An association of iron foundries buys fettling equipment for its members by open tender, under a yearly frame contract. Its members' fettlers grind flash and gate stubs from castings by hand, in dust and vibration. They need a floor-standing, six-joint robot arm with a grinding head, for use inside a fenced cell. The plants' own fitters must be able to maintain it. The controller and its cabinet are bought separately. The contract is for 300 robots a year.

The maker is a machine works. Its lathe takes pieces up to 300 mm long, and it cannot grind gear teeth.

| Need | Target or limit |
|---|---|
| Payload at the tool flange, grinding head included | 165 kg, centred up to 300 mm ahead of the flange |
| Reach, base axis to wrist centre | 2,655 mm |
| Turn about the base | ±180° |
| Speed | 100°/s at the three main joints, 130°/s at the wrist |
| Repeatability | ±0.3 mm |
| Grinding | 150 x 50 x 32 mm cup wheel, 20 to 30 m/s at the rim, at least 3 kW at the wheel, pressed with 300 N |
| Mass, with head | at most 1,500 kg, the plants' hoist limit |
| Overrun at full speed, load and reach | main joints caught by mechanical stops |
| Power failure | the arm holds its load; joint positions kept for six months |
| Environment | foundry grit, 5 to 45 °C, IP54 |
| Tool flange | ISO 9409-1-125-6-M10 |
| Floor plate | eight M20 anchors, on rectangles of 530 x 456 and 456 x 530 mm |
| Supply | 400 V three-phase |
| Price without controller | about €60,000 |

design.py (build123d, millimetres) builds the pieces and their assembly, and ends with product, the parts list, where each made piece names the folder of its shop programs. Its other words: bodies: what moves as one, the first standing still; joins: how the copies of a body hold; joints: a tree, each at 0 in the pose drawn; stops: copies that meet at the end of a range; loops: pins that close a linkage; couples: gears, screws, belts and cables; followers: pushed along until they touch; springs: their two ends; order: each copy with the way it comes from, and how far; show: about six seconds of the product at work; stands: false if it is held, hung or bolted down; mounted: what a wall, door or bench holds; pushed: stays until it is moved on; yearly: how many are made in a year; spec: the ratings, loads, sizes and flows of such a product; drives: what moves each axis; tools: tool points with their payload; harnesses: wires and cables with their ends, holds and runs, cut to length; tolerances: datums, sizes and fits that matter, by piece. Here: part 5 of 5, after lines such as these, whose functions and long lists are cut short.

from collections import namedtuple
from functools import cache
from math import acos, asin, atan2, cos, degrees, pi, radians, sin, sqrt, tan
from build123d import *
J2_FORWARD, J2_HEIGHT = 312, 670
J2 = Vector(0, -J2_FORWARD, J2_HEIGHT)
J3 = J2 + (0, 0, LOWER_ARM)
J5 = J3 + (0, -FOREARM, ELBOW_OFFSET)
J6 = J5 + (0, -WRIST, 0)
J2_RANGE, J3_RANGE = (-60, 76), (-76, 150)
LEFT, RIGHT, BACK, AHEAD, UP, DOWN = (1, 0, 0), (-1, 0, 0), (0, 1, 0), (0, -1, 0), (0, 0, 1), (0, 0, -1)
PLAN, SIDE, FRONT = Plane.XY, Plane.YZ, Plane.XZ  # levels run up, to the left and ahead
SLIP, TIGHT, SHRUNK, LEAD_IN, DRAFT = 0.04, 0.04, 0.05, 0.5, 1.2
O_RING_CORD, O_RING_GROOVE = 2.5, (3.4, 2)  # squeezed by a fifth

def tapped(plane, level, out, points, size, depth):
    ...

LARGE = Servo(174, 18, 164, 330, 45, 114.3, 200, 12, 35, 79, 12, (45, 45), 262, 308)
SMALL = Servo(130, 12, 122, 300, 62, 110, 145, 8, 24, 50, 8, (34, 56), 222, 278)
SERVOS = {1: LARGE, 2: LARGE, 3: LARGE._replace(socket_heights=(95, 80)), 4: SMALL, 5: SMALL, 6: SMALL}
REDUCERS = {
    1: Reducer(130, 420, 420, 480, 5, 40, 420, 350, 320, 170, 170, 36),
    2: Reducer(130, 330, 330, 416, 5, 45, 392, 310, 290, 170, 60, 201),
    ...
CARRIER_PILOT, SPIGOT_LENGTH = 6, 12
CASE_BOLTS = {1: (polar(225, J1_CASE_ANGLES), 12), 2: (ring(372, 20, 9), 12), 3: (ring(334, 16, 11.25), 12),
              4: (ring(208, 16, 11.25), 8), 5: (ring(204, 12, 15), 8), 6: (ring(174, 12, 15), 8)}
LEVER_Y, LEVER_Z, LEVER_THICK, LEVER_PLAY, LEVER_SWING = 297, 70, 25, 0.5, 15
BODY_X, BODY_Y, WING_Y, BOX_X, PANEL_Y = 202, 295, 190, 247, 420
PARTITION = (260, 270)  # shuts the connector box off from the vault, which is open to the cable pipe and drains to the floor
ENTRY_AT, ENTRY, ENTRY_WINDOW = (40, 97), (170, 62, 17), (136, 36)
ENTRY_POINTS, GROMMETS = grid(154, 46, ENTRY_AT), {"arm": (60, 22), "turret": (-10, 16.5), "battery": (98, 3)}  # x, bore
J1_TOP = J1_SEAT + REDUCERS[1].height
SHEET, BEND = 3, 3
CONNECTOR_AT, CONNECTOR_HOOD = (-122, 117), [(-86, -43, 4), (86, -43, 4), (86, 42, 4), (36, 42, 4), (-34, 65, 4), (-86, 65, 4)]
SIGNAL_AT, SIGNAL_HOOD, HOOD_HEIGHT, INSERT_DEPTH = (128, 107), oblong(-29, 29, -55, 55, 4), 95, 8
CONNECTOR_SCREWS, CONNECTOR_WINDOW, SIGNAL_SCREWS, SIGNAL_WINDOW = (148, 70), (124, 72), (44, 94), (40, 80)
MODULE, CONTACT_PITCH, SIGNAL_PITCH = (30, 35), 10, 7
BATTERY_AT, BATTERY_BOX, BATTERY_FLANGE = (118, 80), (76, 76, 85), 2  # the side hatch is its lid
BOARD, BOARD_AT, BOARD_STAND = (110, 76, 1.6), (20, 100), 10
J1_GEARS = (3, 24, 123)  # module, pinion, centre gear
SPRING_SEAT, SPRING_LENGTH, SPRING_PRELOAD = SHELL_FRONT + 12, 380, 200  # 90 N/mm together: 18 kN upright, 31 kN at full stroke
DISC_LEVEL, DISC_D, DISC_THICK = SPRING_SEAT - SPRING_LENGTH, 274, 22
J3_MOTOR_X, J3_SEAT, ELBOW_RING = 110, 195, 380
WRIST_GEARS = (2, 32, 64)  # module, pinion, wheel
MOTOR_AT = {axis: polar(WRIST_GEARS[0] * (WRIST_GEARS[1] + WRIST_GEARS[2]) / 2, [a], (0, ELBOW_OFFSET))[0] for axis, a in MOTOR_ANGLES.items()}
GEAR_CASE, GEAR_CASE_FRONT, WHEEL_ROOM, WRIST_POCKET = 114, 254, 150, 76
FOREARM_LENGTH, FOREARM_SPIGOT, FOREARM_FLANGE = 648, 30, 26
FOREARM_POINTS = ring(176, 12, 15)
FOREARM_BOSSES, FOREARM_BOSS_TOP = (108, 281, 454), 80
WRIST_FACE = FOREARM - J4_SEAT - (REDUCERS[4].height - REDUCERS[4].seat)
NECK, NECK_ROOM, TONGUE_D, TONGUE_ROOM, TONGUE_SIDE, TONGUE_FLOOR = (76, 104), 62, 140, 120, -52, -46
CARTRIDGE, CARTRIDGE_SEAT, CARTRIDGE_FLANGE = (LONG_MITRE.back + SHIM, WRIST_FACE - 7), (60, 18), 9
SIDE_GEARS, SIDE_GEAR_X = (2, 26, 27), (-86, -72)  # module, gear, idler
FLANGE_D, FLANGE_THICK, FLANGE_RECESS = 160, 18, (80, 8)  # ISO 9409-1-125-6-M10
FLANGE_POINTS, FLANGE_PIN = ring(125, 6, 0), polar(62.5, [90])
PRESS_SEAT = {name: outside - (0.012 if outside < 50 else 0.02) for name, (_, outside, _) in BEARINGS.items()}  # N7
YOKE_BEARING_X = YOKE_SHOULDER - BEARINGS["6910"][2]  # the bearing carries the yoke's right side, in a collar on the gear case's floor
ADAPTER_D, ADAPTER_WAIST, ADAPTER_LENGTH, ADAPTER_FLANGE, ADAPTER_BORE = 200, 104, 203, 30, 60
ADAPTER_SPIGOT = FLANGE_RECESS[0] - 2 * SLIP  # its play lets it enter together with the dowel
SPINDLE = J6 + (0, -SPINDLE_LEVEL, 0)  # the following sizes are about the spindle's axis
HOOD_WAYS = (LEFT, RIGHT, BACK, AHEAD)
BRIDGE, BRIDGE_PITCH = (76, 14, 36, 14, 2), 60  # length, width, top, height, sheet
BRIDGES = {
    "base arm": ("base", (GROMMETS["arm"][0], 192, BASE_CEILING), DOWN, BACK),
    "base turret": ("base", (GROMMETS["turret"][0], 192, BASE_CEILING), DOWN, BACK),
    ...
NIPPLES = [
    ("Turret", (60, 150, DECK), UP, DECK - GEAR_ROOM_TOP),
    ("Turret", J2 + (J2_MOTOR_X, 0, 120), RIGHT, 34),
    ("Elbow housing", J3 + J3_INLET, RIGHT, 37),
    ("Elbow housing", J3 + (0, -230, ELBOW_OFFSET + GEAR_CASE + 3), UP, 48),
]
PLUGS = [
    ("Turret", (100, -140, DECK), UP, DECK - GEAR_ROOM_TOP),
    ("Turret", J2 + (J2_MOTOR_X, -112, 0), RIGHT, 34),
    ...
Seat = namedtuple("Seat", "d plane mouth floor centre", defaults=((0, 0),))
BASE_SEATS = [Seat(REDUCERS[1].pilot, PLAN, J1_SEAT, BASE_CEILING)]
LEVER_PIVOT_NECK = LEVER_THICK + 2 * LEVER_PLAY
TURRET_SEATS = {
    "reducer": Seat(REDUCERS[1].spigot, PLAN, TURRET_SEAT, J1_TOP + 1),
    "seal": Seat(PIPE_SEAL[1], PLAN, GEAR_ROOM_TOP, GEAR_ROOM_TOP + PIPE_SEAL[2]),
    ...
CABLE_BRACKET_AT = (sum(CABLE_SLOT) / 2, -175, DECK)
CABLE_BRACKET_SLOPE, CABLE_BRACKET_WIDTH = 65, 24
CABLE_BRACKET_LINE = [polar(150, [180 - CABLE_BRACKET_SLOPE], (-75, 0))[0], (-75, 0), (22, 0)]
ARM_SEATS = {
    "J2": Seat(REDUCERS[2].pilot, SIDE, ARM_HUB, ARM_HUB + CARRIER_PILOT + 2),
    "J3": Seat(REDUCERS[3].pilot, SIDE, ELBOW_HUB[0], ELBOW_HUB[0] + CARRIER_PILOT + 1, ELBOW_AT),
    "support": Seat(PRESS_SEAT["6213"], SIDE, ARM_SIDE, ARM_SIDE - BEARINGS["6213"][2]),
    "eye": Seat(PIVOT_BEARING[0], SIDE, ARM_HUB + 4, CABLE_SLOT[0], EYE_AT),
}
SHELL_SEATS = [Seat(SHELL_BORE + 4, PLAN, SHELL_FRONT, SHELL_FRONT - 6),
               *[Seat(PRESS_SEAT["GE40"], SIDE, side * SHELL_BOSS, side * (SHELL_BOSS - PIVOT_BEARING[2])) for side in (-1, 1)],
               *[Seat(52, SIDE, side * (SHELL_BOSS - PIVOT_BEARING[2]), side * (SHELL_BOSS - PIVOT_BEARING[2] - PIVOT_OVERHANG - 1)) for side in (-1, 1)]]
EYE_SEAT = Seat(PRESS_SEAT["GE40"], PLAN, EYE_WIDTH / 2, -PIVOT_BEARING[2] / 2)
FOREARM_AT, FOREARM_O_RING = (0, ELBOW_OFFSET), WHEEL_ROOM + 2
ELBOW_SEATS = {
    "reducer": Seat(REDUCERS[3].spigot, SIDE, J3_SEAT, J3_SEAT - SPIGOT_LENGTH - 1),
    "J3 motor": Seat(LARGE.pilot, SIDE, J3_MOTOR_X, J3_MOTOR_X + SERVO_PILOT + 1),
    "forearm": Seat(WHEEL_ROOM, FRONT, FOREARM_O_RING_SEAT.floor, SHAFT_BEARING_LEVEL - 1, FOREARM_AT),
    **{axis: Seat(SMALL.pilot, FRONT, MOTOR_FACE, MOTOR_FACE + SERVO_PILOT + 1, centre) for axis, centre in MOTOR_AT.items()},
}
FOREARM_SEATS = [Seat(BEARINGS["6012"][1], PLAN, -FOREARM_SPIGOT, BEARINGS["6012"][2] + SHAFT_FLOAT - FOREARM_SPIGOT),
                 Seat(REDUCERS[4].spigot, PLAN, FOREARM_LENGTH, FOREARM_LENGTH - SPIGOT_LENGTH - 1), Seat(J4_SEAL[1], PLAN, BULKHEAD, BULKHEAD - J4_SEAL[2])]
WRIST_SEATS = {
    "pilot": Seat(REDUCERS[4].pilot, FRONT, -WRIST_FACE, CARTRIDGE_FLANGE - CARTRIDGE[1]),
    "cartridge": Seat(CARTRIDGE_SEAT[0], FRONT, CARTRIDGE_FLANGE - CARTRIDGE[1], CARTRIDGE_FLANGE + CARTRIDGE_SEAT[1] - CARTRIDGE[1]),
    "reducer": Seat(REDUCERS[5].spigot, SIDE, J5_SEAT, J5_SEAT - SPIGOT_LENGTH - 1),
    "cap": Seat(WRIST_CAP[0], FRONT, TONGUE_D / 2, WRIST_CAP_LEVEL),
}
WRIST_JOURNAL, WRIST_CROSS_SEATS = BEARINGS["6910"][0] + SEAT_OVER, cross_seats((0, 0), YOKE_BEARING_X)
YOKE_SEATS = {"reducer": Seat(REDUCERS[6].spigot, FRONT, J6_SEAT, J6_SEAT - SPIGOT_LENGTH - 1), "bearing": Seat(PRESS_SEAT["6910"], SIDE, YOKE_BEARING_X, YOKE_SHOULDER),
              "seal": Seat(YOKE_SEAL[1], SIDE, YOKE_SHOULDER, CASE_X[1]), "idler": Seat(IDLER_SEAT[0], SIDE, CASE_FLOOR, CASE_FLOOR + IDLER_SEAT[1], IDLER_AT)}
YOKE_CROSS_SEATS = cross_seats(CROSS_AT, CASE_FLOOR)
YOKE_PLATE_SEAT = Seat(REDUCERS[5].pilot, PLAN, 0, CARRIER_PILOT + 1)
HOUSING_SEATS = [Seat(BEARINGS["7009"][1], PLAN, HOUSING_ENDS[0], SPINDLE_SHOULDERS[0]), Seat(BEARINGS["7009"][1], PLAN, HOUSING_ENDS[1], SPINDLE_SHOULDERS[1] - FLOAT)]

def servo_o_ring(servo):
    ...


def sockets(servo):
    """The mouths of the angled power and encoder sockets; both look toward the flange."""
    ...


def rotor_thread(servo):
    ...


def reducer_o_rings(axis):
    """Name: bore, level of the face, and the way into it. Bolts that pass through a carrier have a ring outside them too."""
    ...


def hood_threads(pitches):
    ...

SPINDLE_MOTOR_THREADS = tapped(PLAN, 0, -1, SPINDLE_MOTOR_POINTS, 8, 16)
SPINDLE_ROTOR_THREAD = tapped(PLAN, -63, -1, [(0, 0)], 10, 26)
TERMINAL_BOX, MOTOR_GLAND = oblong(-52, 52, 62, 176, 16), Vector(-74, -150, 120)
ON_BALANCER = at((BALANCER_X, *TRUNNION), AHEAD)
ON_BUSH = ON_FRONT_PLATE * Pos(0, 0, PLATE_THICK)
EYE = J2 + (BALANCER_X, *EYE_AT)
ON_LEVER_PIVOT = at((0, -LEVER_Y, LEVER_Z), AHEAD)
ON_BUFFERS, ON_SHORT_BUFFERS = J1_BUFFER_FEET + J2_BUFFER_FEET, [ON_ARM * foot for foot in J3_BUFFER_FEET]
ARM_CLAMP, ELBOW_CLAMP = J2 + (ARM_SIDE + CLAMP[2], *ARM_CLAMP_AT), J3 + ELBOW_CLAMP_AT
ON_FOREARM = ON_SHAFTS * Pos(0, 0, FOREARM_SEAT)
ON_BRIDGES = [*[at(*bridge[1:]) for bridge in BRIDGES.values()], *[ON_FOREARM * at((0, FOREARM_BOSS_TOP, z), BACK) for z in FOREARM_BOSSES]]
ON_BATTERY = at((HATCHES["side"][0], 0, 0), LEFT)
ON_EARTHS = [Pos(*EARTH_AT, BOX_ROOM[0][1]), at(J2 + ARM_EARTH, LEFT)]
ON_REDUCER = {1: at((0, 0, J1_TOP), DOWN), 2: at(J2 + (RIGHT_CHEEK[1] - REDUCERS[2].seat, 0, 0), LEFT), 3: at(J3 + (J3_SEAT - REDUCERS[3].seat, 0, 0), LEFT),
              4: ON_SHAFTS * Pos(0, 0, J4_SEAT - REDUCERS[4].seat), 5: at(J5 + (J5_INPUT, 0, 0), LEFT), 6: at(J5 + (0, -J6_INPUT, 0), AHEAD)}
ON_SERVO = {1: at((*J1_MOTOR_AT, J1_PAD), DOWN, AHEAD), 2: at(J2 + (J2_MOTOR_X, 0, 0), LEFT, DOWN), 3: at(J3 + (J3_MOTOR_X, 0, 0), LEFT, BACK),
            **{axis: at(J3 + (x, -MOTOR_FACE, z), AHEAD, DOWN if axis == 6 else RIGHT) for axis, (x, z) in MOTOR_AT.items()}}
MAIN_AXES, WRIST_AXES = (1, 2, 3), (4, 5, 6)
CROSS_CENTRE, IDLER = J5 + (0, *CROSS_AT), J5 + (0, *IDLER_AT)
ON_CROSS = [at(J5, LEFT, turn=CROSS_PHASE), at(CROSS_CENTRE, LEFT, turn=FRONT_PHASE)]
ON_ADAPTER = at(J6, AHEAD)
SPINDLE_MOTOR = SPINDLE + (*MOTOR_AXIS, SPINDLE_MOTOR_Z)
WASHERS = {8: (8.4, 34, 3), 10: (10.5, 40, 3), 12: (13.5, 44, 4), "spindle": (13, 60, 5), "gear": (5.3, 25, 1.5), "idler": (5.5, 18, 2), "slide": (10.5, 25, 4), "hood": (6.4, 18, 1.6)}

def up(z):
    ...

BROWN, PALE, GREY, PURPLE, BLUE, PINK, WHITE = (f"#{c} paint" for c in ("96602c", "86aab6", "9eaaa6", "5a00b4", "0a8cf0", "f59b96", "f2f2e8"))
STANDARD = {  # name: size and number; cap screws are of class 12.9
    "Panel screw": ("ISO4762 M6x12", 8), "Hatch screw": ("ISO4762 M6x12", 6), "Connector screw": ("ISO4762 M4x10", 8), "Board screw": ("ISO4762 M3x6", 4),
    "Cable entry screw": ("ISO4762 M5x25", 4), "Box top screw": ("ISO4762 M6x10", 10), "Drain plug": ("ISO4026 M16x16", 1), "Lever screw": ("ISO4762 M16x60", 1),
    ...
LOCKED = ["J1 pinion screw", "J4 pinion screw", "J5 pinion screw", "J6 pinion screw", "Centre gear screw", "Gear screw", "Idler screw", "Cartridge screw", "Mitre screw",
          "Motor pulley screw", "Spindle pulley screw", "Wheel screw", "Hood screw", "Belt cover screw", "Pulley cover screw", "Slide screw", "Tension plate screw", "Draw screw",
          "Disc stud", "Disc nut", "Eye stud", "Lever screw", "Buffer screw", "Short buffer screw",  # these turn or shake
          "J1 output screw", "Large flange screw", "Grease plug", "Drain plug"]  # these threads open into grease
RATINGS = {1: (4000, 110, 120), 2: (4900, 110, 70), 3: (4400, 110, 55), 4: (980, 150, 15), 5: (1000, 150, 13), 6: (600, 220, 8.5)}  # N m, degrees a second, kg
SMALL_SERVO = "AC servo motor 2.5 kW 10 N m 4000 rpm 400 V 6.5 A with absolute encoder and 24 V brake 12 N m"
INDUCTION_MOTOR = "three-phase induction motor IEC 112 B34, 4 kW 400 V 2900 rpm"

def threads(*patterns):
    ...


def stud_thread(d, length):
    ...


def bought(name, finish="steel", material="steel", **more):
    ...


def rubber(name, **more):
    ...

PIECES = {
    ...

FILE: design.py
    "Small servo motor": bought(SMALL_SERVO, PURPLE, grams=9000), "Small servo rotor": bought(SMALL_SERVO, grams=3000, threads=threads(rotor_thread(SMALL))),
    "Large flange O-ring": rubber(f"ORING {servo_o_ring(LARGE)}x{O_RING_CORD}"), "Small flange O-ring": rubber(f"ORING {servo_o_ring(SMALL)}x{O_RING_CORD}"),
    "Pipe seal": rubber("radial lip seal 110 x 130 x 12 with dust lip"), "Yoke seal": rubber("radial lip seal 50 x 58 x 4"), "J4 seal": rubber("radial lip seal 62 x 80 x 10"),
    "Forearm O-ring": rubber(f"ORING {FOREARM_O_RING}x{O_RING_CORD}"),
    "Sealing cap": rubber("sealing end cap 52 x 7"), "Rod wiper": rubber("steel-cased rod wiper seal 50 x 60 x 7"),
    "Rod liner": bought("maintenance-free PTFE-lined bush ISO 3547, 50 x 55 x 30", "bronze", "bronze"),
    "Breather": bought("breather plug M10 with sintered filter", "brass", "brass", threads=stud_thread(10, 7)),
    "Blotter": bought("wheel blotter 32 x 68 x 0.5", "#f4f4ee plastic", "card"),
    "Grease nipple": bought("grease nipple DIN 71412 M10", "zinc steel", threads=stud_thread(10, 7)),
    "Board spacer": bought("hexagon spacer M3 x 10", "brass", "brass", threads=stud_thread(3, 5) + threads(tapped(PLAN, BOARD_STAND, 1, [(0, 0)], 3, 7))),
    "Battery box": bought("sealed flush battery box with four D cells, 6 V", BROWN, "ABS", grams=850),
    "Cable entry": bought("split cable entry frame with three rubber grommets and gasket, IP65", "black plastic", "PA6-GF30", grams=180),
    "Main connector": bought("heavy-duty connector with hood and eight 6-pole screw modules, 500 V 35 A", BROWN, "aluminium", grams=1400, threads=threads(hood_threads(CONNECTOR_SCREWS))),
    "Signal connector": bought("heavy-duty connector with screened hood and 18-pole screw insert", BROWN, "aluminium", grams=550, threads=threads(hood_threads(SIGNAL_SCREWS))),
    "Long mitre gear": bought("ground mitre gear with long hub, module 2.5, 32 teeth"),
    "Large mitre gear": bought("ground mitre gear, module 2.5, 32 teeth"), "Small mitre gear": bought("ground mitre gear, module 2, 22 teeth"),
    "Earth lock washer": bought("serrated lock washer DIN 6798 A 6.4", "zinc steel", "spring steel"),
    "Circlip": bought("circlip DIN 472 35 x 1.5", "blackened steel", "spring steel", flexible=True),
    **{name: bought("washer {} x {} x {}".format(*WASHERS[size]), "zinc steel")
       for name, size in (("Pinion washer", 8), ("Motor pulley washer", 10), ("J1 pinion washer", 12), ("Mitre washer", 12), ("Spindle pulley washer", "spindle"),
                          ("Gear washer", "gear"), ("Idler washer", "idler"), ("Slide washer", "slide"), ("Hood washer", "hood"))},
    "Spindle motor": bought(INDUCTION_MOTOR, WHITE, "aluminium", grams=21000, threads=threads(SPINDLE_MOTOR_THREADS)),
    "Spindle motor rotor": bought(INDUCTION_MOTOR, grams=8000, threads=threads(SPINDLE_ROTOR_THREAD)),
    "Belt": bought("endless flat belt 68 x 3 x 782", "#f2f2e8 plastic", "rubber NBR"),
    "Cup wheel": bought("flaring cup grinding wheel 150 x 50 x 32, white corundum", "#f4f4ee plastic", "ceramic", grams=750),
}


def full_name(name):
    return name + ", thread lock" * (name in LOCKED)


def some(name, *numbers):
    return [f"{full_name(name)}-{n}" for n in numbers]


def every(*names):
    """All copies of standard parts, the only copy of other pieces, or the copy named."""
    return [copy for name in names for copy in ([name] if name not in PIECES else some(name, *range(1, STANDARD.get(name, (0, 1))[1] + 1)))]


def inner(size, *numbers):
    return some(f"Bearing {size} inner", *numbers)


def outer(size, *numbers):
    return some(f"Bearing {size} outer", *numbers)


def bearing(size, number):
    return inner(size, number) + outer(size, number)


def reducer(axis):
    return [f"J{axis} reducer {part}-1" for part in ("case", "carrier", "input")]


def o_rings(axis):
    return [f"J{axis} {name} O-ring" for name in reducer_o_rings(axis)]


def servo_copies(axis):
    """Stator, rotor, O-ring and the four screws."""
    size, n = ("Large", axis) if axis < 4 else ("Small", axis - 3)
    return ["Elbow servo motor-1" if axis == 3 else f"{size} servo motor-{n}", f"{size} servo rotor-{n}", f"{size} flange O-ring-{n}",
            *some(f"{size} flange screw", *range(4 * n - 3, 4 * n + 1))]


def stator(axis):
    return [copy for copy in servo_copies(axis) if "rotor" not in copy]


def pinion_copies(axis):
    return every(f"J{axis} pinion", "J1 pinion washer" if axis == 1 else f"Pinion washer-{axis - 3}", f"J{axis} pinion screw") if axis not in (2, 3) else []


def bridges_on(body):
    return [n for n, on in enumerate([*[bridge[0] for bridge in BRIDGES.values()], *["upper arm"] * len(FOREARM_BOSSES)], 1) if on == body]


def bridge_copies(body):
    return [copy for n in bridges_on(body) for copy in (f"Tie bridge-{n}", *some("Bridge screw", 2 * n - 1, 2 * n))]


def buffer_copies(name, *numbers):
    return some(name, *numbers) + some(f"{name} screw", *numbers)

def ports(*castings):
    """The nipples and plugs of these castings, each with the way that it comes from."""
    return {some(name, n)[0]: way for name, listed in (("Grease nipple", NIPPLES), ("Grease plug", PLUGS)) for n, (on, _, way, _) in enumerate(listed, 1) if on in castings}


def cross_copies(n):
    return [f"Cross shaft-{n}", f"Side gear-{n}", f"Small mitre gear-{n + 1}", *some("J6 key", 2 * n + 1, 2 * n + 2), *some("Small shim", 3 * n, 3 * n + 1, 3 * n + 2),
            *inner("6003", 2 * n - 1, 2 * n)]


def keeper(n):
    return some("Gear washer", n) + some("Gear screw", n)


# ================================================================ Bodies, joins and joints
BODIES = {
    "base": every("Base"),
    "stop lever": every("Stop lever"),
    "turret": every("Turret", "J1 reducer case", "J1 case O-ring", "J1 case screw", "Pipe seal", *stator(1), *stator(2), *ports("Turret"), "Cable bracket", "Cable bracket screw",
                    *buffer_copies("Buffer", 3, 4), *bridge_copies("turret"), "J2 reducer case", "J2 case O-ring", "J2 case screw", "Left cheek", "Cheek screw", "Cheek dowel",
                    "Support pin", "Support pin screw", *inner("6213", 1), *inner("GE40", 1, 2), *some("Trunnion pin", 1, 2), "Trunnion screw"),
    "lower arm": every("Lower arm", "J2 reducer carrier", *o_rings(2)[1:], "J2 output screw", *outer("6213", 1), "Arm cover", "Arm cover screw", *some("Clamp half", 1, 2),
                       *some("Clamp screw", 1, 2), *inner("GE40", 3), *some("Eye spacer", 1, 2), "Eye pin", "Eye pin screw", *buffer_copies("Short buffer", 1, 2),
                       *bridge_copies("lower arm"), *ports("Lower arm"), "Earth lock washer-2", "Earth screw-2",
                       "J3 reducer carrier", *o_rings(3)[1:], "J3 output screw", "Elbow cover", "Elbow cover screw"),
    # The springs' rear ends move with the rod's disc
    "balancer": every("Balancer shell", "Balancer front plate", "Front plate screw", "Balancer cover", "Balancer cover screw", "Rod bush", "Bush screw", "Outer spring",
                      "Inner spring", *outer("GE40", 1, 2), *some("Rod liner", 1, 2), "Rod wiper", *some("Breather", 1, 2, 3, 4)),
    "balancer rod": every("Balancer rod", "Spring disc", "Disc stud", "Disc nut", "Eye stud", "Rod eye", *outer("GE40", 3)),
    "upper arm": every("Elbow housing", "J3 reducer case", "J3 case O-ring", "J3 case screw", *stator(3), *stator(4), *stator(5), *stator(6), *ports("Elbow housing", "Forearm"),
                       "Forearm O-ring", "J4 seal", "Conduit bracket", "Conduit bracket screw", *some("Elbow clamp half", 1, 2), *some("Clamp screw", 3, 4), "Clamp nut",
                       *bridge_copies("upper arm"), "Forearm", "Forearm screw", *outer("6012", 1), "J4 reducer case", "J4 case O-ring", "J4 case screw"),
    "wrist": every("Wrist body", "J4 reducer carrier", *o_rings(4)[1:], "J4 output screw", "Bearing cartridge", *outer("6808", 2, 3, 4), "J5 reducer case", "J5 case O-ring",
                   "J5 case screw", *outer("6003", 1, 2), "Circlip-1", *inner("6910", 1), "Cartridge screw", "Sealing cap", *ports("Wrist body")),
    "yoke": every("Wrist yoke", "J5 reducer carrier", *o_rings(5)[1:], "J5 output screw", *outer("6003", 3, 4), "Circlip-2", "Idler pin", *inner("6902", 1, 2), *outer("6910", 1),
                  "Yoke seal", "Gear case gasket", "Gear case cover", "Gear case screw", "Yoke plate", "Yoke plate screw", "Yoke dowel", "Yoke cover", "Yoke cover screw",
                  "J6 reducer case", "J6 case O-ring", "J6 case screw", "Idler washer", "Idler screw", *ports("Wrist yoke", "Yoke plate")),
    "head": every("Tool flange", "J6 reducer carrier", *o_rings(6)[1:], *ports("J6 reducer carrier"), "J6 output screw", "Spool adapter", "Flange dowel", "Adapter screw", "Tool block",
                  "Block screw", *bridge_copies("head"), "Spindle base plate", "Base plate screw", "Saddle screw", "Spindle housing", *outer("7009", 1, 2, 3, 4), "Nose cap", "Rear cap",
                  "Nose cap screw", "Rear cap screw", "Carrier plate", "Carrier screw", "Bracket foot", *some("Slide washer", 1, 2, 3, 4), "Slide screw", "Tension plate",
                  "Tension plate screw", "Draw screw", "Bracket web", "Motor plate", "Lower web screw", "Upper web screw", "Spindle motor", "Motor plate screw", "Belt",
                  "Belt cover", "Belt cover screw", "Pulley cover", "Pulley cover screw", "Wheel hood", *some("Hood washer", 1, 2, 3, 4), "Hood screw"),
    "spindle": every("Spindle shaft", *inner("7009", 1, 2, 3, 4), "Nose collar", "Pulley spacer", "Spindle key", "Spindle pulley", "Spindle pulley washer", "Spindle pulley screw",
                     "Wheel hub", *some("Blotter", 1, 2), "Cup wheel", "Wheel flange", "Wheel screw"),
    "spindle rotor": every("Spindle motor rotor", "Motor pulley", "Motor pulley washer", "Motor pulley screw"),
    "J1 input": every("J1 reducer input", "Centre gear", "Centre gear screw"),
    **{f"J{axis} rotor": [servo_copies(axis)[1], *(pinion_copies(axis) or reducer(axis)[2:])] for axis in REDUCERS},
    "J4 shaft": every("J4 shaft", "J4 gear", *some("J4 key", 1, 2), "Large shim", *inner("6012", 1), *outer("6808", 1), "J4 reducer input"),
    "J5 shaft": every("J5 shaft", "J5 gear", *some("J5 key", 1, 2), *some("Middle shim", 1, 2), *inner("6808", 1, 2, 3, 4), *outer("6003", 5, 6), "Long mitre gear"),
    "J6 shaft": every("J6 shaft", "J6 gear", *some("J6 key", 1, 2), *some("Small shim", 1, 2), *inner("6003", 5, 6), "Small mitre gear-1", *keeper(1)),
    "J5 input": every("J5 reducer input", "Large mitre gear", "Mitre washer", "Mitre screw"),
    "J6 input": every("J6 reducer input", "Small mitre gear-4", *keeper(4)),
    "rear cross shaft": cross_copies(1) + keeper(2),
    "front cross shaft": cross_copies(2) + keeper(3),
    "idler": every("Idler gear", *outer("6902", 1, 2)),
}
PRESSED = {  # what each piece has pressed into or onto it; dowels, keys and seals are oversize, but drawn at their nominal sizes
    "Cable pipe": ["Pipe liner"], "Turret": ["Pipe seal", "Cheek dowel"], "Lower arm": outer("6213", 1), "Trunnion pin-1": inner("GE40", 1), "Trunnion pin-2": inner("GE40", 2),
    "Balancer shell": outer("GE40", 1, 2), "Rod bush": [*some("Rod liner", 1, 2), "Rod wiper"], "Rod eye": outer("GE40", 3), "Forearm": ["J4 seal"],
    "J4 shaft": ["J4 gear", *some("J4 key", 1, 2), *inner("6012", 1), *outer("6808", 1)],
    "J5 shaft": ["J5 gear", *some("J5 key", 1, 2), *inner("6808", 1, 2, 3, 4), *outer("6003", 5, 6), "Long mitre gear"],
    "J6 shaft": ["J6 gear", *some("J6 key", 1, 2), *inner("6003", 5, 6), "Small mitre gear-1"],
    "Wrist body": [*outer("6003", 1, 2), *inner("6910", 1), "Sealing cap"], "Bearing cartridge": outer("6808", 2, 3, 4),
    "Wrist yoke": [*outer("6003", 3, 4), *outer("6910", 1), "Yoke seal", "Idler pin", "Yoke dowel"], "Idler pin": inner("6902", 1, 2), "Idler gear": outer("6902", 1, 2),
    **{f"Cross shaft-{n}": [copy for copy in cross_copies(n)[1:] if "shim" not in copy] for n in (1, 2)},
    "Tool flange": ["Flange dowel"],
    "Spindle shaft": [*inner("7009", 1, 2, 3, 4), "Nose collar", "Wheel hub", "Spindle key"],
}


def hinge(name, on, moves, point, axis, span=None):
    return {"name": name, "type": "hinge", "on": on, "moves": moves, "at": point, "axis": axis, **({"range": span} if span else {})}


def runs(body, on, point, axis):
    return hinge(body, on, body, point, axis)


JOINTS = [
    hinge("J1", "base", "turret", (0, 0, J1_TOP), UP, (-180, 180)),
    hinge("J2", "turret", "lower arm", J2, LEFT, J2_RANGE),
    hinge("J3", "lower arm", "upper arm", J3 + (J3_SEAT, 0, 0), RIGHT, J3_RANGE),
    hinge("J4", "upper arm", "wrist", J5 + (0, WRIST_FACE, 0), AHEAD, (-360, 360)),
    hinge("J5", "wrist", "yoke", J5, LEFT, (-125, 125)),
    hinge("J6", "yoke", "head", J6, AHEAD, (-360, 360)),
    hinge("stop lever", "base", "stop lever", (ON_LEVER_PIVOT * up(LEVER_PIVOT_NECK / 2)).position, BACK, (0, 2 * LEVER_SWING)),
    hinge("balancer swing", "turret", "balancer", ON_BALANCER.position, LEFT, (-19, 15)),
    {"name": "balancer stroke", "type": "slide", "on": "balancer", "moves": "balancer rod", "at": ON_BUSH.position, "axis": AHEAD, "range": (-1, 144)},
    runs("J1 input", "turret", (0, 0, J1_TOP), UP),
    runs("J1 rotor", "turret", ON_SERVO[1].position, UP),
    runs("J2 rotor", "turret", ON_SERVO[2].position, LEFT),
    runs("J3 rotor", "upper arm", ON_SERVO[3].position, LEFT),
    *[runs(f"J{axis} rotor", "upper arm", ON_SERVO[axis].position, AHEAD) for axis in WRIST_AXES],
    runs("J4 shaft", "upper arm", ON_FOREARM.position, AHEAD),
    # The J5 shaft runs in the J4 shaft and the cartridge, and the J6 shaft in the J5 shaft; their turns count from the upper arm
    runs("J5 shaft", "upper arm", J5 + (0, CARTRIDGE[0], 0), AHEAD),
    runs("J6 shaft", "upper arm", J5 + (0, CARTRIDGE[0], 0), AHEAD),
    runs("J5 input", "wrist", ON_REDUCER[5].position, LEFT),
    runs("rear cross shaft", "yoke", J5 + (TONGUE_SIDE, 0, 0), LEFT),  # it runs in the wrist body; its turns count from the yoke
    runs("idler", "yoke", IDLER + (SIDE_GEAR_X[1], 0, 0), LEFT),
    runs("front cross shaft", "yoke", CROSS_CENTRE + (TONGUE_SIDE, 0, 0), LEFT),
    runs("J6 input", "yoke", ON_REDUCER[6].position, AHEAD),
    runs("spindle", "head", SPINDLE, UP),
    runs("spindle rotor", "head", SPINDLE_MOTOR, UP),
]


def couple(follows, drive, ratio, follower, driver, **more):
    return {"follows": follows, "drive": drive, "ratio": ratio, "between": every(follower, driver), **more}


# J1 turns the case about its fixed carrier, so its input runs the other way.
# Turning J4 also rolls the mitres of J5 and J6, and J5 those of J6, which the controller makes up for; a couple has one driver
COUPLES = [
    *[couple(body, f"J{axis}", REDUCERS[axis].ratio * (-1 if axis == 1 else 1), f"J{axis} reducer input", f"J{axis} reducer carrier", unit=True)
      for axis, body in zip(REDUCERS, ("J1 input", "J2 rotor", "J3 rotor", "J4 shaft", "J5 input", "J6 input"))],
    couple("J1 rotor", "J1 input", -J1_GEARS[2] / J1_GEARS[1], "J1 pinion", "Centre gear"),
    couple("J5 shaft", "J5 input", 1, "Long mitre gear", "Large mitre gear"),
    couple("front cross shaft", "J6 input", 1, "Small mitre gear-3", "Small mitre gear-4"),
    couple("idler", "front cross shaft", -SIDE_GEARS[1] / SIDE_GEARS[2], "Idler gear", "Side gear-2"),
    couple("rear cross shaft", "idler", -SIDE_GEARS[2] / SIDE_GEARS[1], "Side gear-1", "Idler gear"),
    couple("J6 shaft", "rear cross shaft", -1, "Small mitre gear-1", "Small mitre gear-2"),
    *[couple(f"J{axis} rotor", f"J{axis} shaft", -WRIST_GEARS[2] / WRIST_GEARS[1], f"J{axis} pinion", f"J{axis} gear") for axis in WRIST_AXES],
    {"follows": "spindle rotor", "drive": "spindle", "between": every("Motor pulley", "Spindle pulley"), "belt": "Belt-1"},
]


# ================================================================ Order of assembly
def first(*names):
    return {"put": every(*names)}


def put(way, travel, *names):
    return {"put": every(*names), "from": way, "travel": travel}


def stack(way, travel, *names):
    """One after the other from the same side; a list goes in as one."""
    return [put(way, travel, *([name] if isinstance(name, str) else name)) for name in names]


def from_the_side(name, place, points, way, travel):
    """Screws under an overhang come in sideways, each along its own radius."""
    return [{"put": [copy], "path": [Vector(way) * travel, ((place * Pos(u, v)).position - place.position).normalized() * 120]} for copy, (u, v) in zip(every(name), points)]


def group(name, *steps):
    return {"group": name, "steps": steps}


def fit_servo(axis):
    way, (case, rotor, seal, *bolts) = ON_SERVO[axis].z_axis.direction, servo_copies(axis)
    return [group(f"J{axis} motor", first(case, rotor), *stack(way, 110, seal, *pinion_copies(axis))), put(-way, 340, f"@J{axis} motor"), put(-way, 45, *bolts)]


def fit_bridges(numbers):
    return [step for n in numbers for step in stack(ON_BRIDGES[n - 1].z_axis.direction, 25, f"Tie bridge-{n}", some("Bridge screw", 2 * n - 1, 2 * n))]


def fit_buffers(name, places, numbers, *aside):
    return [{"put": [copy], "path": [places[n - 1].z_axis.direction * travel, *aside]} for n in numbers for copy, travel in zip(buffer_copies(name, n), (50, 90))]


def fit_ports(casting):
    return [put(way, 15, copy) for copy, way in ports(casting).items()]


def sealed_reducer(axis, *steps):
    way, (on_case, *on_carrier) = ON_REDUCER[axis].z_axis.direction, o_rings(axis)
    return group(f"J{axis} reducer", first(*reducer(axis)), put(-way, 70, on_case), put(way, 20, *on_carrier), *steps)


def cross_shaft_group(n):
    return group(f"cross shaft {n}", first(f"Cross shaft-{n}"), *stack(LEFT, 40, bearing("6003", 2 * n - 1), f"Small shim-{3 * n + 2}"),
                 *stack(RIGHT, 40, bearing("6003", 2 * n), *some("Small shim", 3 * n + 1, 3 * n)), put(ON_CROSS[n - 1].x_axis.direction, 20, *some("J6 key", 2 * n + 1, 2 * n + 2)))


ORDER = [
    group("base", first("Base"), *fit_bridges(bridges_on("base")), *stack(UP, 20, "Earth lock washer-1", "Earth screw-1", "Box top screw"), *fit_buffers("Buffer", ON_BUFFERS, (1, 2), (0, 0, 100)),
          *stack(AHEAD, 65, "Drain plug", "Stop lever", "Lever pivot", "Lever screw")),
    first("@base"),
    sealed_reducer(1, *stack(DOWN, 220, "Cable pipe", "Pipe screw")),
    *stack(UP, 220, "@J1 reducer", "J1 output screw", "Centre gear", "Centre gear screw"),
    group("turret", first("Turret"), put(DOWN, 60, "Pipe seal"), *fit_ports("Turret")),
    *stack(UP, 130, "@turret", "J1 case screw", "Cable bracket", "Cable bracket screw"), put(UP, 230, "Pipe liner"),
    *fit_bridges(bridges_on("turret")),
    *fit_buffers("Buffer", ON_BUFFERS, (3, 4)),
    sealed_reducer(2),
    group("lower arm", first("Lower arm"), put(LEFT, 30, *bearing("6213", 1)), *fit_bridges(bridges_on("lower arm")), *fit_buffers("Short buffer", ON_SHORT_BUFFERS, (1, 2)),
          *stack(LEFT, 20, "Earth lock washer-2", "Earth screw-2"), *fit_ports("Lower arm"), *stack(RIGHT, 160, "@J2 reducer", "J2 output screw")),
    {"put": ["@lower arm"], "path": [(8, 0, 0), (0, 0, 500)]},
    put(RIGHT, 80, "J2 case screw"),
    *fit_servo(2),
    *fit_servo(1),
    # A press holds the springs while the disc nut goes on, and a slotted spacer under the eye until the eye pin is in
    group("balancer",
          group("bush", first("Rod bush"), *stack(AHEAD, 45, "Rod liner-1", "Rod wiper"), put(BACK, 35, "Rod liner-2")),
          first("Balancer front plate"), *stack(AHEAD, 140, "@bush", "Bush screw", some("Breather", 1, 2, 3, 4)),
          group("rod", first("Rod eye"), put(LEFT, 50, *bearing("GE40", 3)), *stack(BACK, 60, "Eye stud", "Balancer rod", "Disc stud")),
          put(AHEAD, 480, "@rod"), *stack(BACK, 470, "Inner spring", "Outer spring", "Spring disc", "Disc nut", "Balancer shell", "Balancer cover", "Balancer cover screw"),
          put(AHEAD, 70, "Front plate screw"), put(RIGHT, 40, *bearing("GE40", 1)), put(LEFT, 40, *bearing("GE40", 2)), put(LEFT, 30, "Eye spacer-1"), put(RIGHT, 30, "Eye spacer-2")),
    {"put": ["@balancer"], "path": [(0, 110, 0), (0, 0, 400)]},
    put(RIGHT, 90, "Trunnion pin-1"), put(RIGHT, 40, *some("Trunnion screw", 1, 2, 3, 4)),
    *stack(LEFT, 280, "Eye pin", "Eye pin screw", "Left cheek", "Support pin", "Support pin screw", "Trunnion pin-2", some("Trunnion screw", 5, 6, 7, 8)),
    *stack(RIGHT, 55, "Cheek screw", "Cheek dowel"),  # the support bearing centres the cheek; it is then screwed tight, reamed and dowelled
    sealed_reducer(3),
    group("elbow", first("Elbow housing"), *stack(LEFT, 90, "@J3 reducer", "J3 case screw", "Conduit bracket", "Conduit bracket screw"), *fit_ports("Elbow housing"),
          *fit_bridges(bridges_on("upper arm")[:-3])),
    put(RIGHT, 120, "@elbow"),
    *stack(LEFT, 110, "J3 output screw", "Elbow cover", "Elbow cover screw"),
    *fit_servo(3),
    group("forearm",
          group("wrist",
                first("Wrist body"), *fit_ports("Wrist body"),
                group("middle shaft", first("J5 shaft"), *stack(AHEAD, 260, bearing("6808", 2), "Bearing cartridge", bearing("6808", 3), bearing("6808", 4), "Middle shim-2"),
                      put(LEFT, 30, "J5 key-2")),
                # One mitre is pressed on at a time; the press bears on it through the cap's hole, or through the open seat of the J5 reducer.
                put(LEFT, 130, "Long mitre gear"), put(BACK, 280, "@middle shaft"), put(BACK, 30, "Cartridge screw"),
                put(BACK, 1100, "J6 shaft"), put(BACK, 40, *bearing("6003", 5)), *stack(AHEAD, 130, bearing("6003", 6), "Small shim-2"),
                {"put": ["J6 key-2"], "path": [(5, 0, 0), (0, -8, 0), (130, 0, 0)]}, put(AHEAD, 130, "Small mitre gear-1"),
                {"put": ["Small mitre gear-2"], "path": [(1.05, -2.45, 0), (0, -12, 0), (130, 0, 0)]},
                cross_shaft_group(1), *stack(RIGHT, 70, "@cross shaft 1", "Circlip-1"), put(AHEAD, 20, "Sealing cap"),
                sealed_reducer(5, *stack(RIGHT, 40, "Large mitre gear", "Mitre washer", "Mitre screw")), *stack(LEFT, 70, "@J5 reducer", "J5 case screw"),
                sealed_reducer(4), *stack(BACK, 900, "@J4 reducer", "J4 output screw")),
          # The outer shaft takes its bearings and its wheel while its front end is free to stand on the anvil.
          group("tube", first("Forearm"), put(AHEAD, 90, "J4 seal"), *fit_ports("Forearm"),
                group("outer shaft", first("J4 shaft"), put(BACK, 20, *bearing("6808", 1)), put(LEFT, 20, "J4 key-2")),
                put(AHEAD, 740, "@outer shaft"), *stack(BACK, 60, bearing("6012", 1), "Large shim"), put(LEFT, 30, "J4 key-1"), put(BACK, 60, "J4 gear")),
          first("@wrist"),
          *stack(BACK, 820, "@tube", "Forearm O-ring"), *from_the_side("J4 case screw", ON_REDUCER[4], CASE_BOLTS[4][0], AHEAD, 42),
          put(BACK, 110, "Middle shim-1"), {"put": ["J5 key-1"], "path": [(5, 0, 0), (0, 20, 0), (60, 0, 0)]}, *stack(BACK, 110, "J5 gear", "Small shim-1"),
          put(LEFT, 70, "J6 key-1"), *stack(BACK, 40, "J6 gear", *keeper(1)), *fit_bridges(bridges_on("upper arm")[-3:])),
    put(AHEAD, 150, "@forearm"), *from_the_side("Forearm screw", ON_FOREARM, FOREARM_POINTS, AHEAD, 47),
    *fit_servo(4), *fit_servo(5), *fit_servo(6),
    group("idler", first("Idler gear"), *stack(LEFT, 20, bearing("6902", 1), bearing("6902", 2))),
    group("yoke", first("Wrist yoke"), {"put": ["Small mitre gear-3"], "path": [(8, 0, 0), (0, -90, 0)]}, cross_shaft_group(2),
          *stack(RIGHT, 90, "@cross shaft 2", "Circlip-2", "Yoke seal", bearing("6910", 1), "Idler pin", "@idler", "Idler washer", "Idler screw"), *fit_ports("Wrist yoke")),
    put(RIGHT, 260, "@yoke"),
    *stack(RIGHT, 40, some("Side gear", 1, 2), *keeper(2), *keeper(3), "Gear case gasket", "Gear case cover", "Gear case screw"),
    *stack(LEFT, 50, "Yoke plate", "J5 output screw", "Yoke plate screw", "Yoke dowel", *ports("Yoke plate"), "Yoke cover", "Yoke cover screw"),  # dowelled like the cheek
    sealed_reducer(6, *stack(BACK, 40, "Small mitre gear-4", *keeper(4)), *fit_ports("J6 reducer carrier")),
    group("flange", first("Tool flange"), put(AHEAD, 30, "Flange dowel")),
    *stack(AHEAD, 60, "@J6 reducer", "J6 case screw", "@flange", "J6 output screw", "Spool adapter"),
    *from_the_side("Adapter screw", ON_ADAPTER, FLANGE_POINTS, AHEAD, 47), *stack(AHEAD, 90, "Tool block", "Block screw"),
    group("spindle", first("Spindle housing"), *stack(BACK, 60, "Spindle base plate", "Saddle screw"),
          group("shaft", first("Spindle shaft"), *stack(DOWN, 250, bearing("7009", 2), bearing("7009", 1), "Nose collar")),
          put(DOWN, 600, "@shaft"), *stack(DOWN, 230, "Nose cap", "Nose cap screw", "Wheel hub"),
          *stack(UP, 200, bearing("7009", 3), bearing("7009", 4), "Pulley spacer", "Carrier plate", "Carrier screw", "Rear cap", "Rear cap screw"),
          put(LEFT, 20, "Spindle key"), *stack(UP, 90, "Spindle pulley", "Spindle pulley washer", "Spindle pulley screw")),
    *stack(AHEAD, 60, "@spindle", "Base plate screw"), *fit_bridges(bridges_on("head")),
    group("motor bracket", first("Bracket web"), *stack(UP, 100, "Motor plate", "Upper web screw", ["Spindle motor", "Spindle motor rotor"]),
          *stack(DOWN, 200, "Motor plate screw", "Motor pulley", "Motor pulley washer", "Motor pulley screw", "Bracket foot", "Lower web screw")),
    put(UP, 150, "@motor bracket"), *stack(DOWN, 40, some("Slide washer", 1, 2, 3, 4), "Slide screw"),
    {"put": ["Belt-1"], "in_place": "wound"},  # endless: it is slipped over the pulleys while the motor's foot is slid toward the spindle
    *stack(RIGHT, 35, "Tension plate", "Tension plate screw", "Draw screw"),
    put(UP, 180, "Belt cover"), put(AHEAD, 20, *some("Belt cover screw", 1, 2)), put(BACK, 20, *some("Belt cover screw", 3, 4)),
    {"put": ["Pulley cover-1"], "path": [(-3, -3, 0), (0, -230, 0)]}, put(AHEAD, 20, *some("Pulley cover screw", 1, 2)), put(RIGHT, 20, *some("Pulley cover screw", 3)),
    put(DOWN, 200, "Wheel hood"), *[step for n, way in enumerate(HOOD_WAYS, 1) for step in stack(way, 25, some("Hood washer", n), some("Hood screw", n))],
    *stack(DOWN, 60, "Blotter-1", "Cup wheel", "Blotter-2", "Wheel flange", "Wheel screw"),
    group("panel", first("Connector panel"), put(BACK, 30, "Main connector", "Signal connector"),
          *stack(AHEAD, 30, "Connector screw", some("Board spacer", 1, 2, 3, 4), "Backup board", "Board screw")),
    put(LEFT, 100, "Battery box"),
    put(LEFT, 40, "Clamp half-1"), put(BACK, 30, "Elbow clamp half-1"),
    *stack(LEFT, 75, "Clamp half-2", some("Clamp screw", 1, 2), "Arm cover", "Arm cover screw"),
    put(BACK, 30, "Elbow clamp half-2"), put(BACK, 72, *some("Clamp screw", 3, 4)), put(AHEAD, 20, "Clamp nut"),
    *stack(BACK, 160, "Cable entry", "Cable entry screw"),  # its frame and grommets are split, and close round the harnesses
    *stack(BACK, 60, "@panel", "Panel screw"),
    *stack(LEFT, 30, every("Side hatch", "Box hatch"), "Hatch screw"),
]

# ================================================================ Wiring
# The controller stands in a cabinet of its own, with the breakers and fuses of all that enters at the two connectors.
#   U, V, W of each axis: its servo amplifier, 400 V; at 1.65 N m/A, 18 A rms and 50 A peak on J1 to J3, 6.5 A and 20 A on J4 to J6; main connector, power wires
#   24 V brake output of each axis, 1.3 A at most, cut with the amplifiers by the cabinet's stop circuit; main connector, power wires
#   5 V, 0.3 A an encoder, and a serial pair for each: servo card, signal connector, trunk cable, backup board, encoder cable; the screens go through on pins of their own
#   6 V, 0.2 mA an encoder: battery box, fuse and diode of the backup board, encoder cable
#   400 V, 8 A for the spindle motor: the cabinet's inverter, cut by the same stop circuit; main connector, power wires, coupling on the forearm, spindle cable
def along(point, way, distance):
    return Vector(point) + Vector(way) * distance


def on_bridge(number, bundle, way=None):
    place = ON_BRIDGES[number - 1]
    return {"tie": f"Tie bridge-{number}", "at": (place * up(BRIDGE[3] + bundle / 2)).position, "along": way or place.x_axis.direction}


def tied(name, bundle, way=None):
    return on_bridge(list(BRIDGES).index(name) + 1, bundle, way)


def grommet(name):
    return {"by": "Cable entry-1", "at": (GROMMETS[name][0], PARTITION[1] + ENTRY[2] / 2, ENTRY_AT[1]), "along": AHEAD, "after": "Cable entry-1"}


def motor_ends(axis):
    servo, place = SERVOS[axis], ON_SERVO[axis]
    return {f"{kind} {axis}": {"on": servo_copies(axis)[0], "by": plug, "at": (place * Pos(mouth)).position, "out": place.z_axis.direction, "keyed": "by its length and axis sleeve"}
            for (kind, mouth), plug in zip(sockets(servo).items(), ("M23 6", "M12 8"))}


def terminals(on, x, z, rows, pitch, used):
    """Screw terminals in two columns, behind a connector."""
    middle = Vector(x, PANEL_Y - INSERT_DEPTH, z)
    return {"on": on, "by": "ferrule", "at": middle, "out": AHEAD, "pins": {str(k + 1): middle + Vector(k % 2 - 0.5, 0, k // 2 - (rows - 1) / 2) * pitch for k in range(used)}}


def module(name, used=6):
    column, row = divmod(MODULES.index(name), 2)
    return terminals("Main connector-1", CONNECTOR_AT[0] + MODULE[0] * (column - 1.5), CONNECTOR_AT[1] + MODULE[1] * (row - 0.5), 3, CONTACT_PITCH, used)


def earth_ring(number, way):
    place = ON_EARTHS[number - 1]
    return {"on": f"Earth screw-{number}", "by": "ring M6", "at": place.position, "out": way, "row": place.z_axis.direction}


def axis_ends(axes):
    return {name: end for axis in axes for name, end in {**motor_ends(axis), f"amplifier {axis}": module(axis),
                                                         f"board {axis}": {"board": "Backup board-1", "ref": f"J{axis}", "keyed": "by its axis sleeve"}}.items()}


def power_wires(axes):
    """Loose fine-stranded wires, which bear the twist of J1 as a jacketed cable would not."""
    wires = []
    for axis in axes:
        size, amps = (4, 18) if axis < 4 else (1.5, 6.5)
        nets = [(f"U{axis}", size, "black", amps), (f"V{axis}", size, "brown", amps), (f"W{axis}", size, "grey", amps), ("PE", size, "green-yellow", 0),
                (f"BK{axis}+", 0.75, "red", 1.3), (f"BK{axis}-", 0.75, "blue", 1.3)]
        wires += [[net, f"amplifier {axis}.{pin}", f"power {axis}.{pin}", f"{mm2} mm2 PTFE flex 600 V {colour}", load] for pin, (net, mm2, colour, load) in enumerate(nets, 1)]
    return wires


def encoder_cables(axes):
    colours, amps = ("red", "black", "pink", "grey", "green", "yellow", "screen"), (0.3, 0.3, 0.001, 0.001, 0.02, 0.02, 0)
    return [{"kind": "3x2x0.25 screened twisted-pair torsion robot cable", "from": f"board {axis}", "to": f"encoder {axis}",
             "cores": cores(zip(encoder_nets(axis), colours, amps))} for axis in axes]


def sleeved(*via):
    return {"via": via, "cover": "sleeve"}


def tails(hold, axis, *points):
    """From the last hold to a motor's two plugs."""
    power, encoder = ([hold, TAILS[kind][axis], *points, f"{kind} {axis}"] for kind in ("power", "encoder"))
    return [sleeved(*power), encoder]


def leads(axes):
    """The runs in the connector box."""
    return [run for axis in axes for run in (sleeved(f"amplifier {axis}", LEADS["amplifier"][axis], "entry"), [f"board {axis}", LEADS["board"][axis], "entry"])]


def cores(nets):
    return [[net, str(pin), str(pin), colour, amps] for pin, (net, colour, amps) in enumerate(nets, 1)]


def encoder_nets(axis):
    return ["+5V", "GND", "VBAT", "GND", f"RD{axis}P", f"RD{axis}N", "SCREEN"]


TRUNK_NETS = ["+5V", "GND", *[net for axis in REDUCERS for net in encoder_nets(axis)[4:6]], "SENSE", "GND", "SCREEN"]
TRUNK_COLOURS = ["red", "black", *["green", "yellow", "white", "brown", "blue", "violet"] * 2, "pink", "grey", "screen"]
MODULES = ["earth", "spindle", 1, 6, 2, 5, 3, 4]
SPINDLE_NETS = [("L1", "brown", 8), ("L2", "black", 8), ("L3", "grey", 8), ("PE", "green-yellow", 0)]
ARM_AXES, TURRET_AXES, ARM_BUNDLE, TURRET_BUNDLE, SPINDLE_BUNDLE = (3, 4, 5, 6), (1, 2), 21, 16, 9
FOREARM_TIES = [on_bridge(number, SPINDLE_BUNDLE, AHEAD) for number in bridges_on("upper arm")[-3:]]
COUPLING = {"by": "M23 6", "body": "upper arm", "at": (FOREARM_TIES[0]["at"] + FOREARM_TIES[1]["at"]) / 2}
COUPLING_LEAD = (FOREARM_BOSSES[1] - FOREARM_BOSSES[0]) / 2 - 64  # the coupling hangs between two ties; each half is 64 long
BRACKET_WAY = Vector(0, -cos(radians(CABLE_BRACKET_SLOPE)), sin(radians(CABLE_BRACKET_SLOPE)))
BRACKET_TIE = Vector(CABLE_BRACKET_AT) + (0, *CABLE_BRACKET_LINE[0]) - BRACKET_WAY * 10 - Vector(LEFT).cross(BRACKET_WAY) * (SHEET + ARM_BUNDLE / 2)
TAILS = {"power": {1: 275, 2: 385, 3: 795, 4: 375, 5: 475, 6: 505}, "encoder": {1: 330, 2: 300, 3: 860, 4: 455, 5: 565, 6: 575}}  # from the last hold to each motor
LEADS = {"amplifier": {1: 200, 2: 175, 3: 210, 4: 215, 5: 240, 6: 270}, "board": {1: 123, 2: 125, 3: 135, 4: 135, 5: 125, 6: 125}}  # from the panel to the cable entry
THROUGH_WEB = [J3 + (110, -284, 135), J3 + (39, -250, 89), J3 + (32, -145, 91)]
CONDUIT = "white conduit 29"
HARNESSES = [
    {"name": "Arm", "after": "Elbow clamp half-1",
     "ends": {**axis_ends(ARM_AXES), "inverter": module("spindle", 5), "earth": earth_ring(2, UP), "coupling": {**COUPLING, "out": BACK, "mates": "Spindle.coupling"}},
     "holds": {"entry": grommet("arm"), "base": tied("base arm", ARM_BUNDLE), "deck": tied("deck", ARM_BUNDLE), "root": {"tie": "Cable bracket-1", "at": BRACKET_TIE, "along": BRACKET_WAY},
               "arm": tied("arm", ARM_BUNDLE), "arm clamp": {"by": "Clamp half-1", "at": ARM_CLAMP, "along": UP},
               "elbow clamp": {"by": "Elbow clamp half-1", "at": ELBOW_CLAMP, "along": RIGHT}, "elbow": tied("elbow", 15), "forearm": FOREARM_TIES[0]},
     "runs": [*leads(ARM_AXES), sleeved("inverter", 300, "entry"),
              sleeved("entry", 87, "base", 640, (25, 80, 92), (-16, 11, 170), (-20, 9, 270), (28, -10, 366), "deck", 330, (230, -170, 375), "root",
                      570, (BRACKET_TIE.X, -300, J2_HEIGHT + 60), "arm"),
              ["arm", 120, "earth"], {"via": ["arm", 500, "arm clamp"], "cover": "white sleeve"},
              {"via": ["arm clamp", 740, J3 + (362, -120, -60), J3 + (362, -235, 130), "elbow clamp"], "cover": CONDUIT},
              sleeved("elbow clamp", 300, J3 + (115, -282, 140), J3 + (40, -282, 88), "elbow"),
              sleeved("elbow", 440, J3 + (-135, -300, 170), J3 + (-105, -325, 290), "forearm", COUPLING_LEAD, "coupling"),
              *[run for axis in (4, 5) for run in tails("elbow", axis, J3 + (-160, -215, 105), J3 + (-180, -110, MOTOR_AT[axis][1] - 20))],
              *tails("elbow clamp", 3, *THROUGH_WEB, J3 + (55, 20, 110), J3 + (60, 130, 70)), *tails("elbow clamp", 6, *THROUGH_WEB)],
     "wires": [*power_wires(ARM_AXES), ["PE", "inverter.5", "earth.1", "4 mm2 PTFE flex 600 V green-yellow"],
               *[[net, f"inverter.{pin}", f"coupling.{pin}", f"1.5 mm2 PTFE flex 600 V {colour}", amps] for pin, (net, colour, amps) in enumerate(SPINDLE_NETS, 1)]],
     "cables": encoder_cables(ARM_AXES)},
    {"name": "Turret", "after": "Elbow clamp half-1",
     "ends": axis_ends(TURRET_AXES),
     "holds": {"entry": grommet("turret"), **{name: tied(name, TURRET_BUNDLE) for name in ("base turret", "inside", "outside")}},
     "runs": [*leads(TURRET_AXES),
              sleeved("entry", 87, "base turret", 590, (-5, 80, 90), (18, 18, 170), (20, 20, 270), (15, -30, 366), "inside", 205, (-70, -200, 376), "outside"),
              *tails("outside", 1, (-245, -208, 435)), *tails("outside", 2)],
     "wires": power_wires(TURRET_AXES), "cables": encoder_cables(TURRET_AXES)},
    {"name": "Trunk", "after": "Board screw-1",
     "ends": {"connector": terminals("Signal connector-1", *SIGNAL_AT, 9, SIGNAL_PITCH, len(TRUNK_NETS)), "board": {"board": "Backup board-1", "ref": "J7"}},
     "runs": [["connector", 220, "board"]],
     "cables": [{"kind": "8x2x0.25 screened twisted-pair cable", "from": "connector", "to": "board",
                 "cores": cores([(net, colour, 1.8 if net in ("+5V", "GND") else 0.02) for net, colour in zip(TRUNK_NETS, TRUNK_COLOURS)])}]},
    {"name": "Battery", "after": "Elbow clamp half-1",
     "ends": {"cells": {"on": "Battery box-1", "by": "lead", "at": (ON_BATTERY * Pos(*BATTERY_AT, -BATTERY_BOX[2])).position, "out": RIGHT}, "board": {"board": "Backup board-1", "ref": "J8"}},
     "holds": {"entry": grommet("battery")},
     "runs": [["cells", 225, "entry", 190, "board"]],
     "wires": [["+6V", "cells.1", "board.1", "AWG24 red", 0.01], ["GND", "cells.2", "board.2", "AWG24 black", 0.01]]},
    {"name": "Earth", "after": "Elbow clamp half-1",
     "ends": {"connector": module("earth", 1), "base": earth_ring(1, AHEAD)},
     "runs": [["connector", 130, "base"]],
     "wires": [["PE", "connector.1", "base.1", "4 mm2 green-yellow"]]},
    {"name": "Spindle",  # it comes off with the head, and is replaced as it wears
     "ends": {"coupling": {**COUPLING, "out": AHEAD, "mates": "Arm.coupling"}, "motor": {"on": "Spindle motor-1", "by": "lead", "at": SPINDLE_MOTOR + MOTOR_GLAND, "out": RIGHT}},
     "holds": {"middle": FOREARM_TIES[1], "front": FOREARM_TIES[2], "head": tied("head", SPINDLE_BUNDLE, AHEAD), "carrier": tied("carrier", SPINDLE_BUNDLE)},
     "runs": [["coupling", COUPLING_LEAD, "middle", 174, "front", 1800, J5 + (-350, 250, 0), J5 + (-400, -150, -50), "head", 375, "carrier", 530, SPINDLE + (-385, -88, 212), SPINDLE + (-430, -120, 380), "motor"]],
     "cables": [{"kind": "4x1.5 screened torsion robot cable", "from": "coupling", "to": "motor", "cores": cores(SPINDLE_NETS)}]},
]


# ================================================================ Tolerances
def fit(seat, size="H7", **more):
    size = (-0.025, 0.01) if seat.d in PRESS_SEAT.values() else size  # bearing seats are N7
    return {"at": seat.plane.from_local_coords((*seat.centre, (seat.mouth + seat.floor) / 2)), "d": seat.d, "size": size, "ra": 1.6, **more}


GEAR_CENTRE = {"position": 0.1}  # two such seats change a mesh's 0.16 of backlash by 0.07 at most

FITS = {
    "Base": [fit(BASE_SEATS[0])],
    "Turret": [*[fit(TURRET_SEATS[name], **GEAR_CENTRE) for name in ("reducer", "J2 reducer", "J1 motor", "J2 motor")], fit(TURRET_SEATS["right trunnion"]), fit(TURRET_SEATS["seal"], "H8")],
    "Left cheek": [fit(TURRET_SEATS[name]) for name in ("support", "left trunnion")],
    # The support bearing's seat is too large for the boring head, and is milled to a band a little wider than N7
    "Lower arm": [*[fit(ARM_SEATS[name]) for name in ("J2", "J3")], {**fit(ARM_SEATS["support"]), "size": (-0.025, 0.015)}],
    "Balancer shell": [fit(seat) for seat in SHELL_SEATS[1:3]],
    "Rod eye": [fit(EYE_SEAT)],
    "Elbow housing": [fit(seat, **GEAR_CENTRE) for seat in ELBOW_SEATS.values()],
    "Forearm": [fit(FOREARM_SEATS[0]), fit(FOREARM_SEATS[1]), fit(FOREARM_SEATS[2], "H8"), fit(Seat(WHEEL_ROOM - SLIP, PLAN, -FOREARM_SPIGOT, 0), "js7")],
    "Wrist body": [*[fit(seat) for seat in (*WRIST_SEATS.values(), WRIST_CROSS_SEATS[0])], fit(Seat(WRIST_JOURNAL, SIDE, YOKE_BEARING_X, TONGUE_SIDE), (-0.016, 0.014))],
    "Wrist yoke": [fit(YOKE_SEATS["reducer"]), *[fit(seat, **GEAR_CENTRE) for seat in (YOKE_SEATS["bearing"], YOKE_SEATS["idler"], YOKE_CROSS_SEATS[0])],
                   fit(YOKE_SEATS["seal"], "H8")],
    "Yoke plate": [fit(YOKE_PLATE_SEAT)],
    "Spindle housing": [fit(seat) for seat in HOUSING_SEATS],
    "Tool flange": [fit(Seat(10, PLAN, FLANGE_THICK, FLANGE_THICK - 10, FLANGE_PIN[0]), position=0.03), fit(Seat(REDUCERS[6].pilot, PLAN, 0, CARRIER_PILOT)),
                    fit(Seat(FLANGE_RECESS[0], PLAN, FLANGE_THICK, FLANGE_THICK - FLANGE_RECESS[1]))],
    "Spool adapter": [fit(Seat(10, PLAN, 0, 10, FLANGE_PIN[0]), position=0.03),
                      *[fit(Seat(ADAPTER_SPIGOT, PLAN, end, end + 5), "js7") for end in (-5, ADAPTER_LENGTH)]],
}
DATUMS = {"Spool adapter": {"datums": [(0, -FLANGE_D / 2, 0), (ADAPTER_SPIGOT / 2, 0, -3), (*FLANGE_PIN[0], 5)]}}  # seat, spigot, pin hole

product = {
    "name": "Six-axis industrial robot arm, 165 kg, with grinding head",
    "yearly": 300,
    "pieces": {full_name(name): piece for name, piece in PIECES.items()},
    "bodies": BODIES,
    "joins": [[copy, *every(host), "press"] for host, copies in PRESSED.items() for copy in every(*copies)],
    "joints": JOINTS,
    "loops": [{"between": ["balancer rod", "lower arm"], "at": EYE, "axis": LEFT}],
    "couples": COUPLES,
    "followers": [{"joint": "stop lever", "between": every("Stop lever", "Turret"), "pushed": True}],
    "stops": [{"joint": "stop lever", "at": angle, "between": ["Stop lever-1", buffer]} for angle, buffer in ((2 * LEVER_SWING, "Buffer-1"), (0, "Buffer-2"))],
    "springs": [{"copy": copy, "from": ["balancer", (ON_BALANCER * up(SPRING_SEAT)).position], "to": ["balancer rod", (ON_BALANCER * up(DISC_LEVEL)).position]}
                for copy in every("Outer spring", "Inner spring")],
    # J2's rating is that of its motor and reducer; the balancer adds 2000 N m at 30 degrees and 5400 N m at 76, which a drive can't state
    "drives": [*[{"joint": f"J{axis}", "by": servo_copies(axis)[:2], "rated": torque, "peak": 2.5 * torque, "speed": speed, "brake": True,
                  **({"with": f"J{axis - 1}"} if axis > 4 else {})} for axis, (torque, speed, _) in RATINGS.items()],
               {"joint": "spindle", "by": every("Spindle motor", "Spindle motor rotor"), "rated": 13, "peak": 30, "speed": 2900 * 6}],
    "tools": [{"on": "Tool flange-1", "at": J6, "payload_kg": 165}],  # the flange's rating: the grinding head counts within it, not on top of it
    "tolerances": {**{name: {"general": "ISO 2768-mK", "features": features, **DATUMS.get(name, {})} for name, features in FITS.items()},
                   "together": [["Turret", "Left cheek"], ["Wrist yoke", "Yoke plate"]]},
    "harnesses": HARNESSES,
    "order": ORDER,
    "show": [
        {"move": {"J1": -35, "J2": 38, "J3": -8, "J5": -46, "spindle": -720}, "seconds": 1.5},
        {"move": {"J1": 25, "spindle": -2160}, "seconds": 1.5},
        {"move": {"J1": 35, "J2": 50, "J3": 22, "J4": 45, "J5": -40, "J6": -60, "spindle": -3240}, "seconds": 1.2},
        {"move": {"J1": 10, "J2": -22, "J3": -15, "J4": 0, "J5": 20, "J6": 40, "spindle": -3960}, "seconds": 1.4},
        {"move": {"J1": 0, "J2": 0, "J3": 0, "J5": 0, "J6": 0, "spindle": -4320}, "seconds": 0.8},
    ],
    "stands": False,
    "mounted": ["Base-1"],
    # Hatches and panel are bedded in sealant, which isn't drawn
    "spec": {"grams": 1170000 + 113000, "volts": 400, "ip": 54},  # the arm's 1170 kg, and an estimate for the grinding head
}
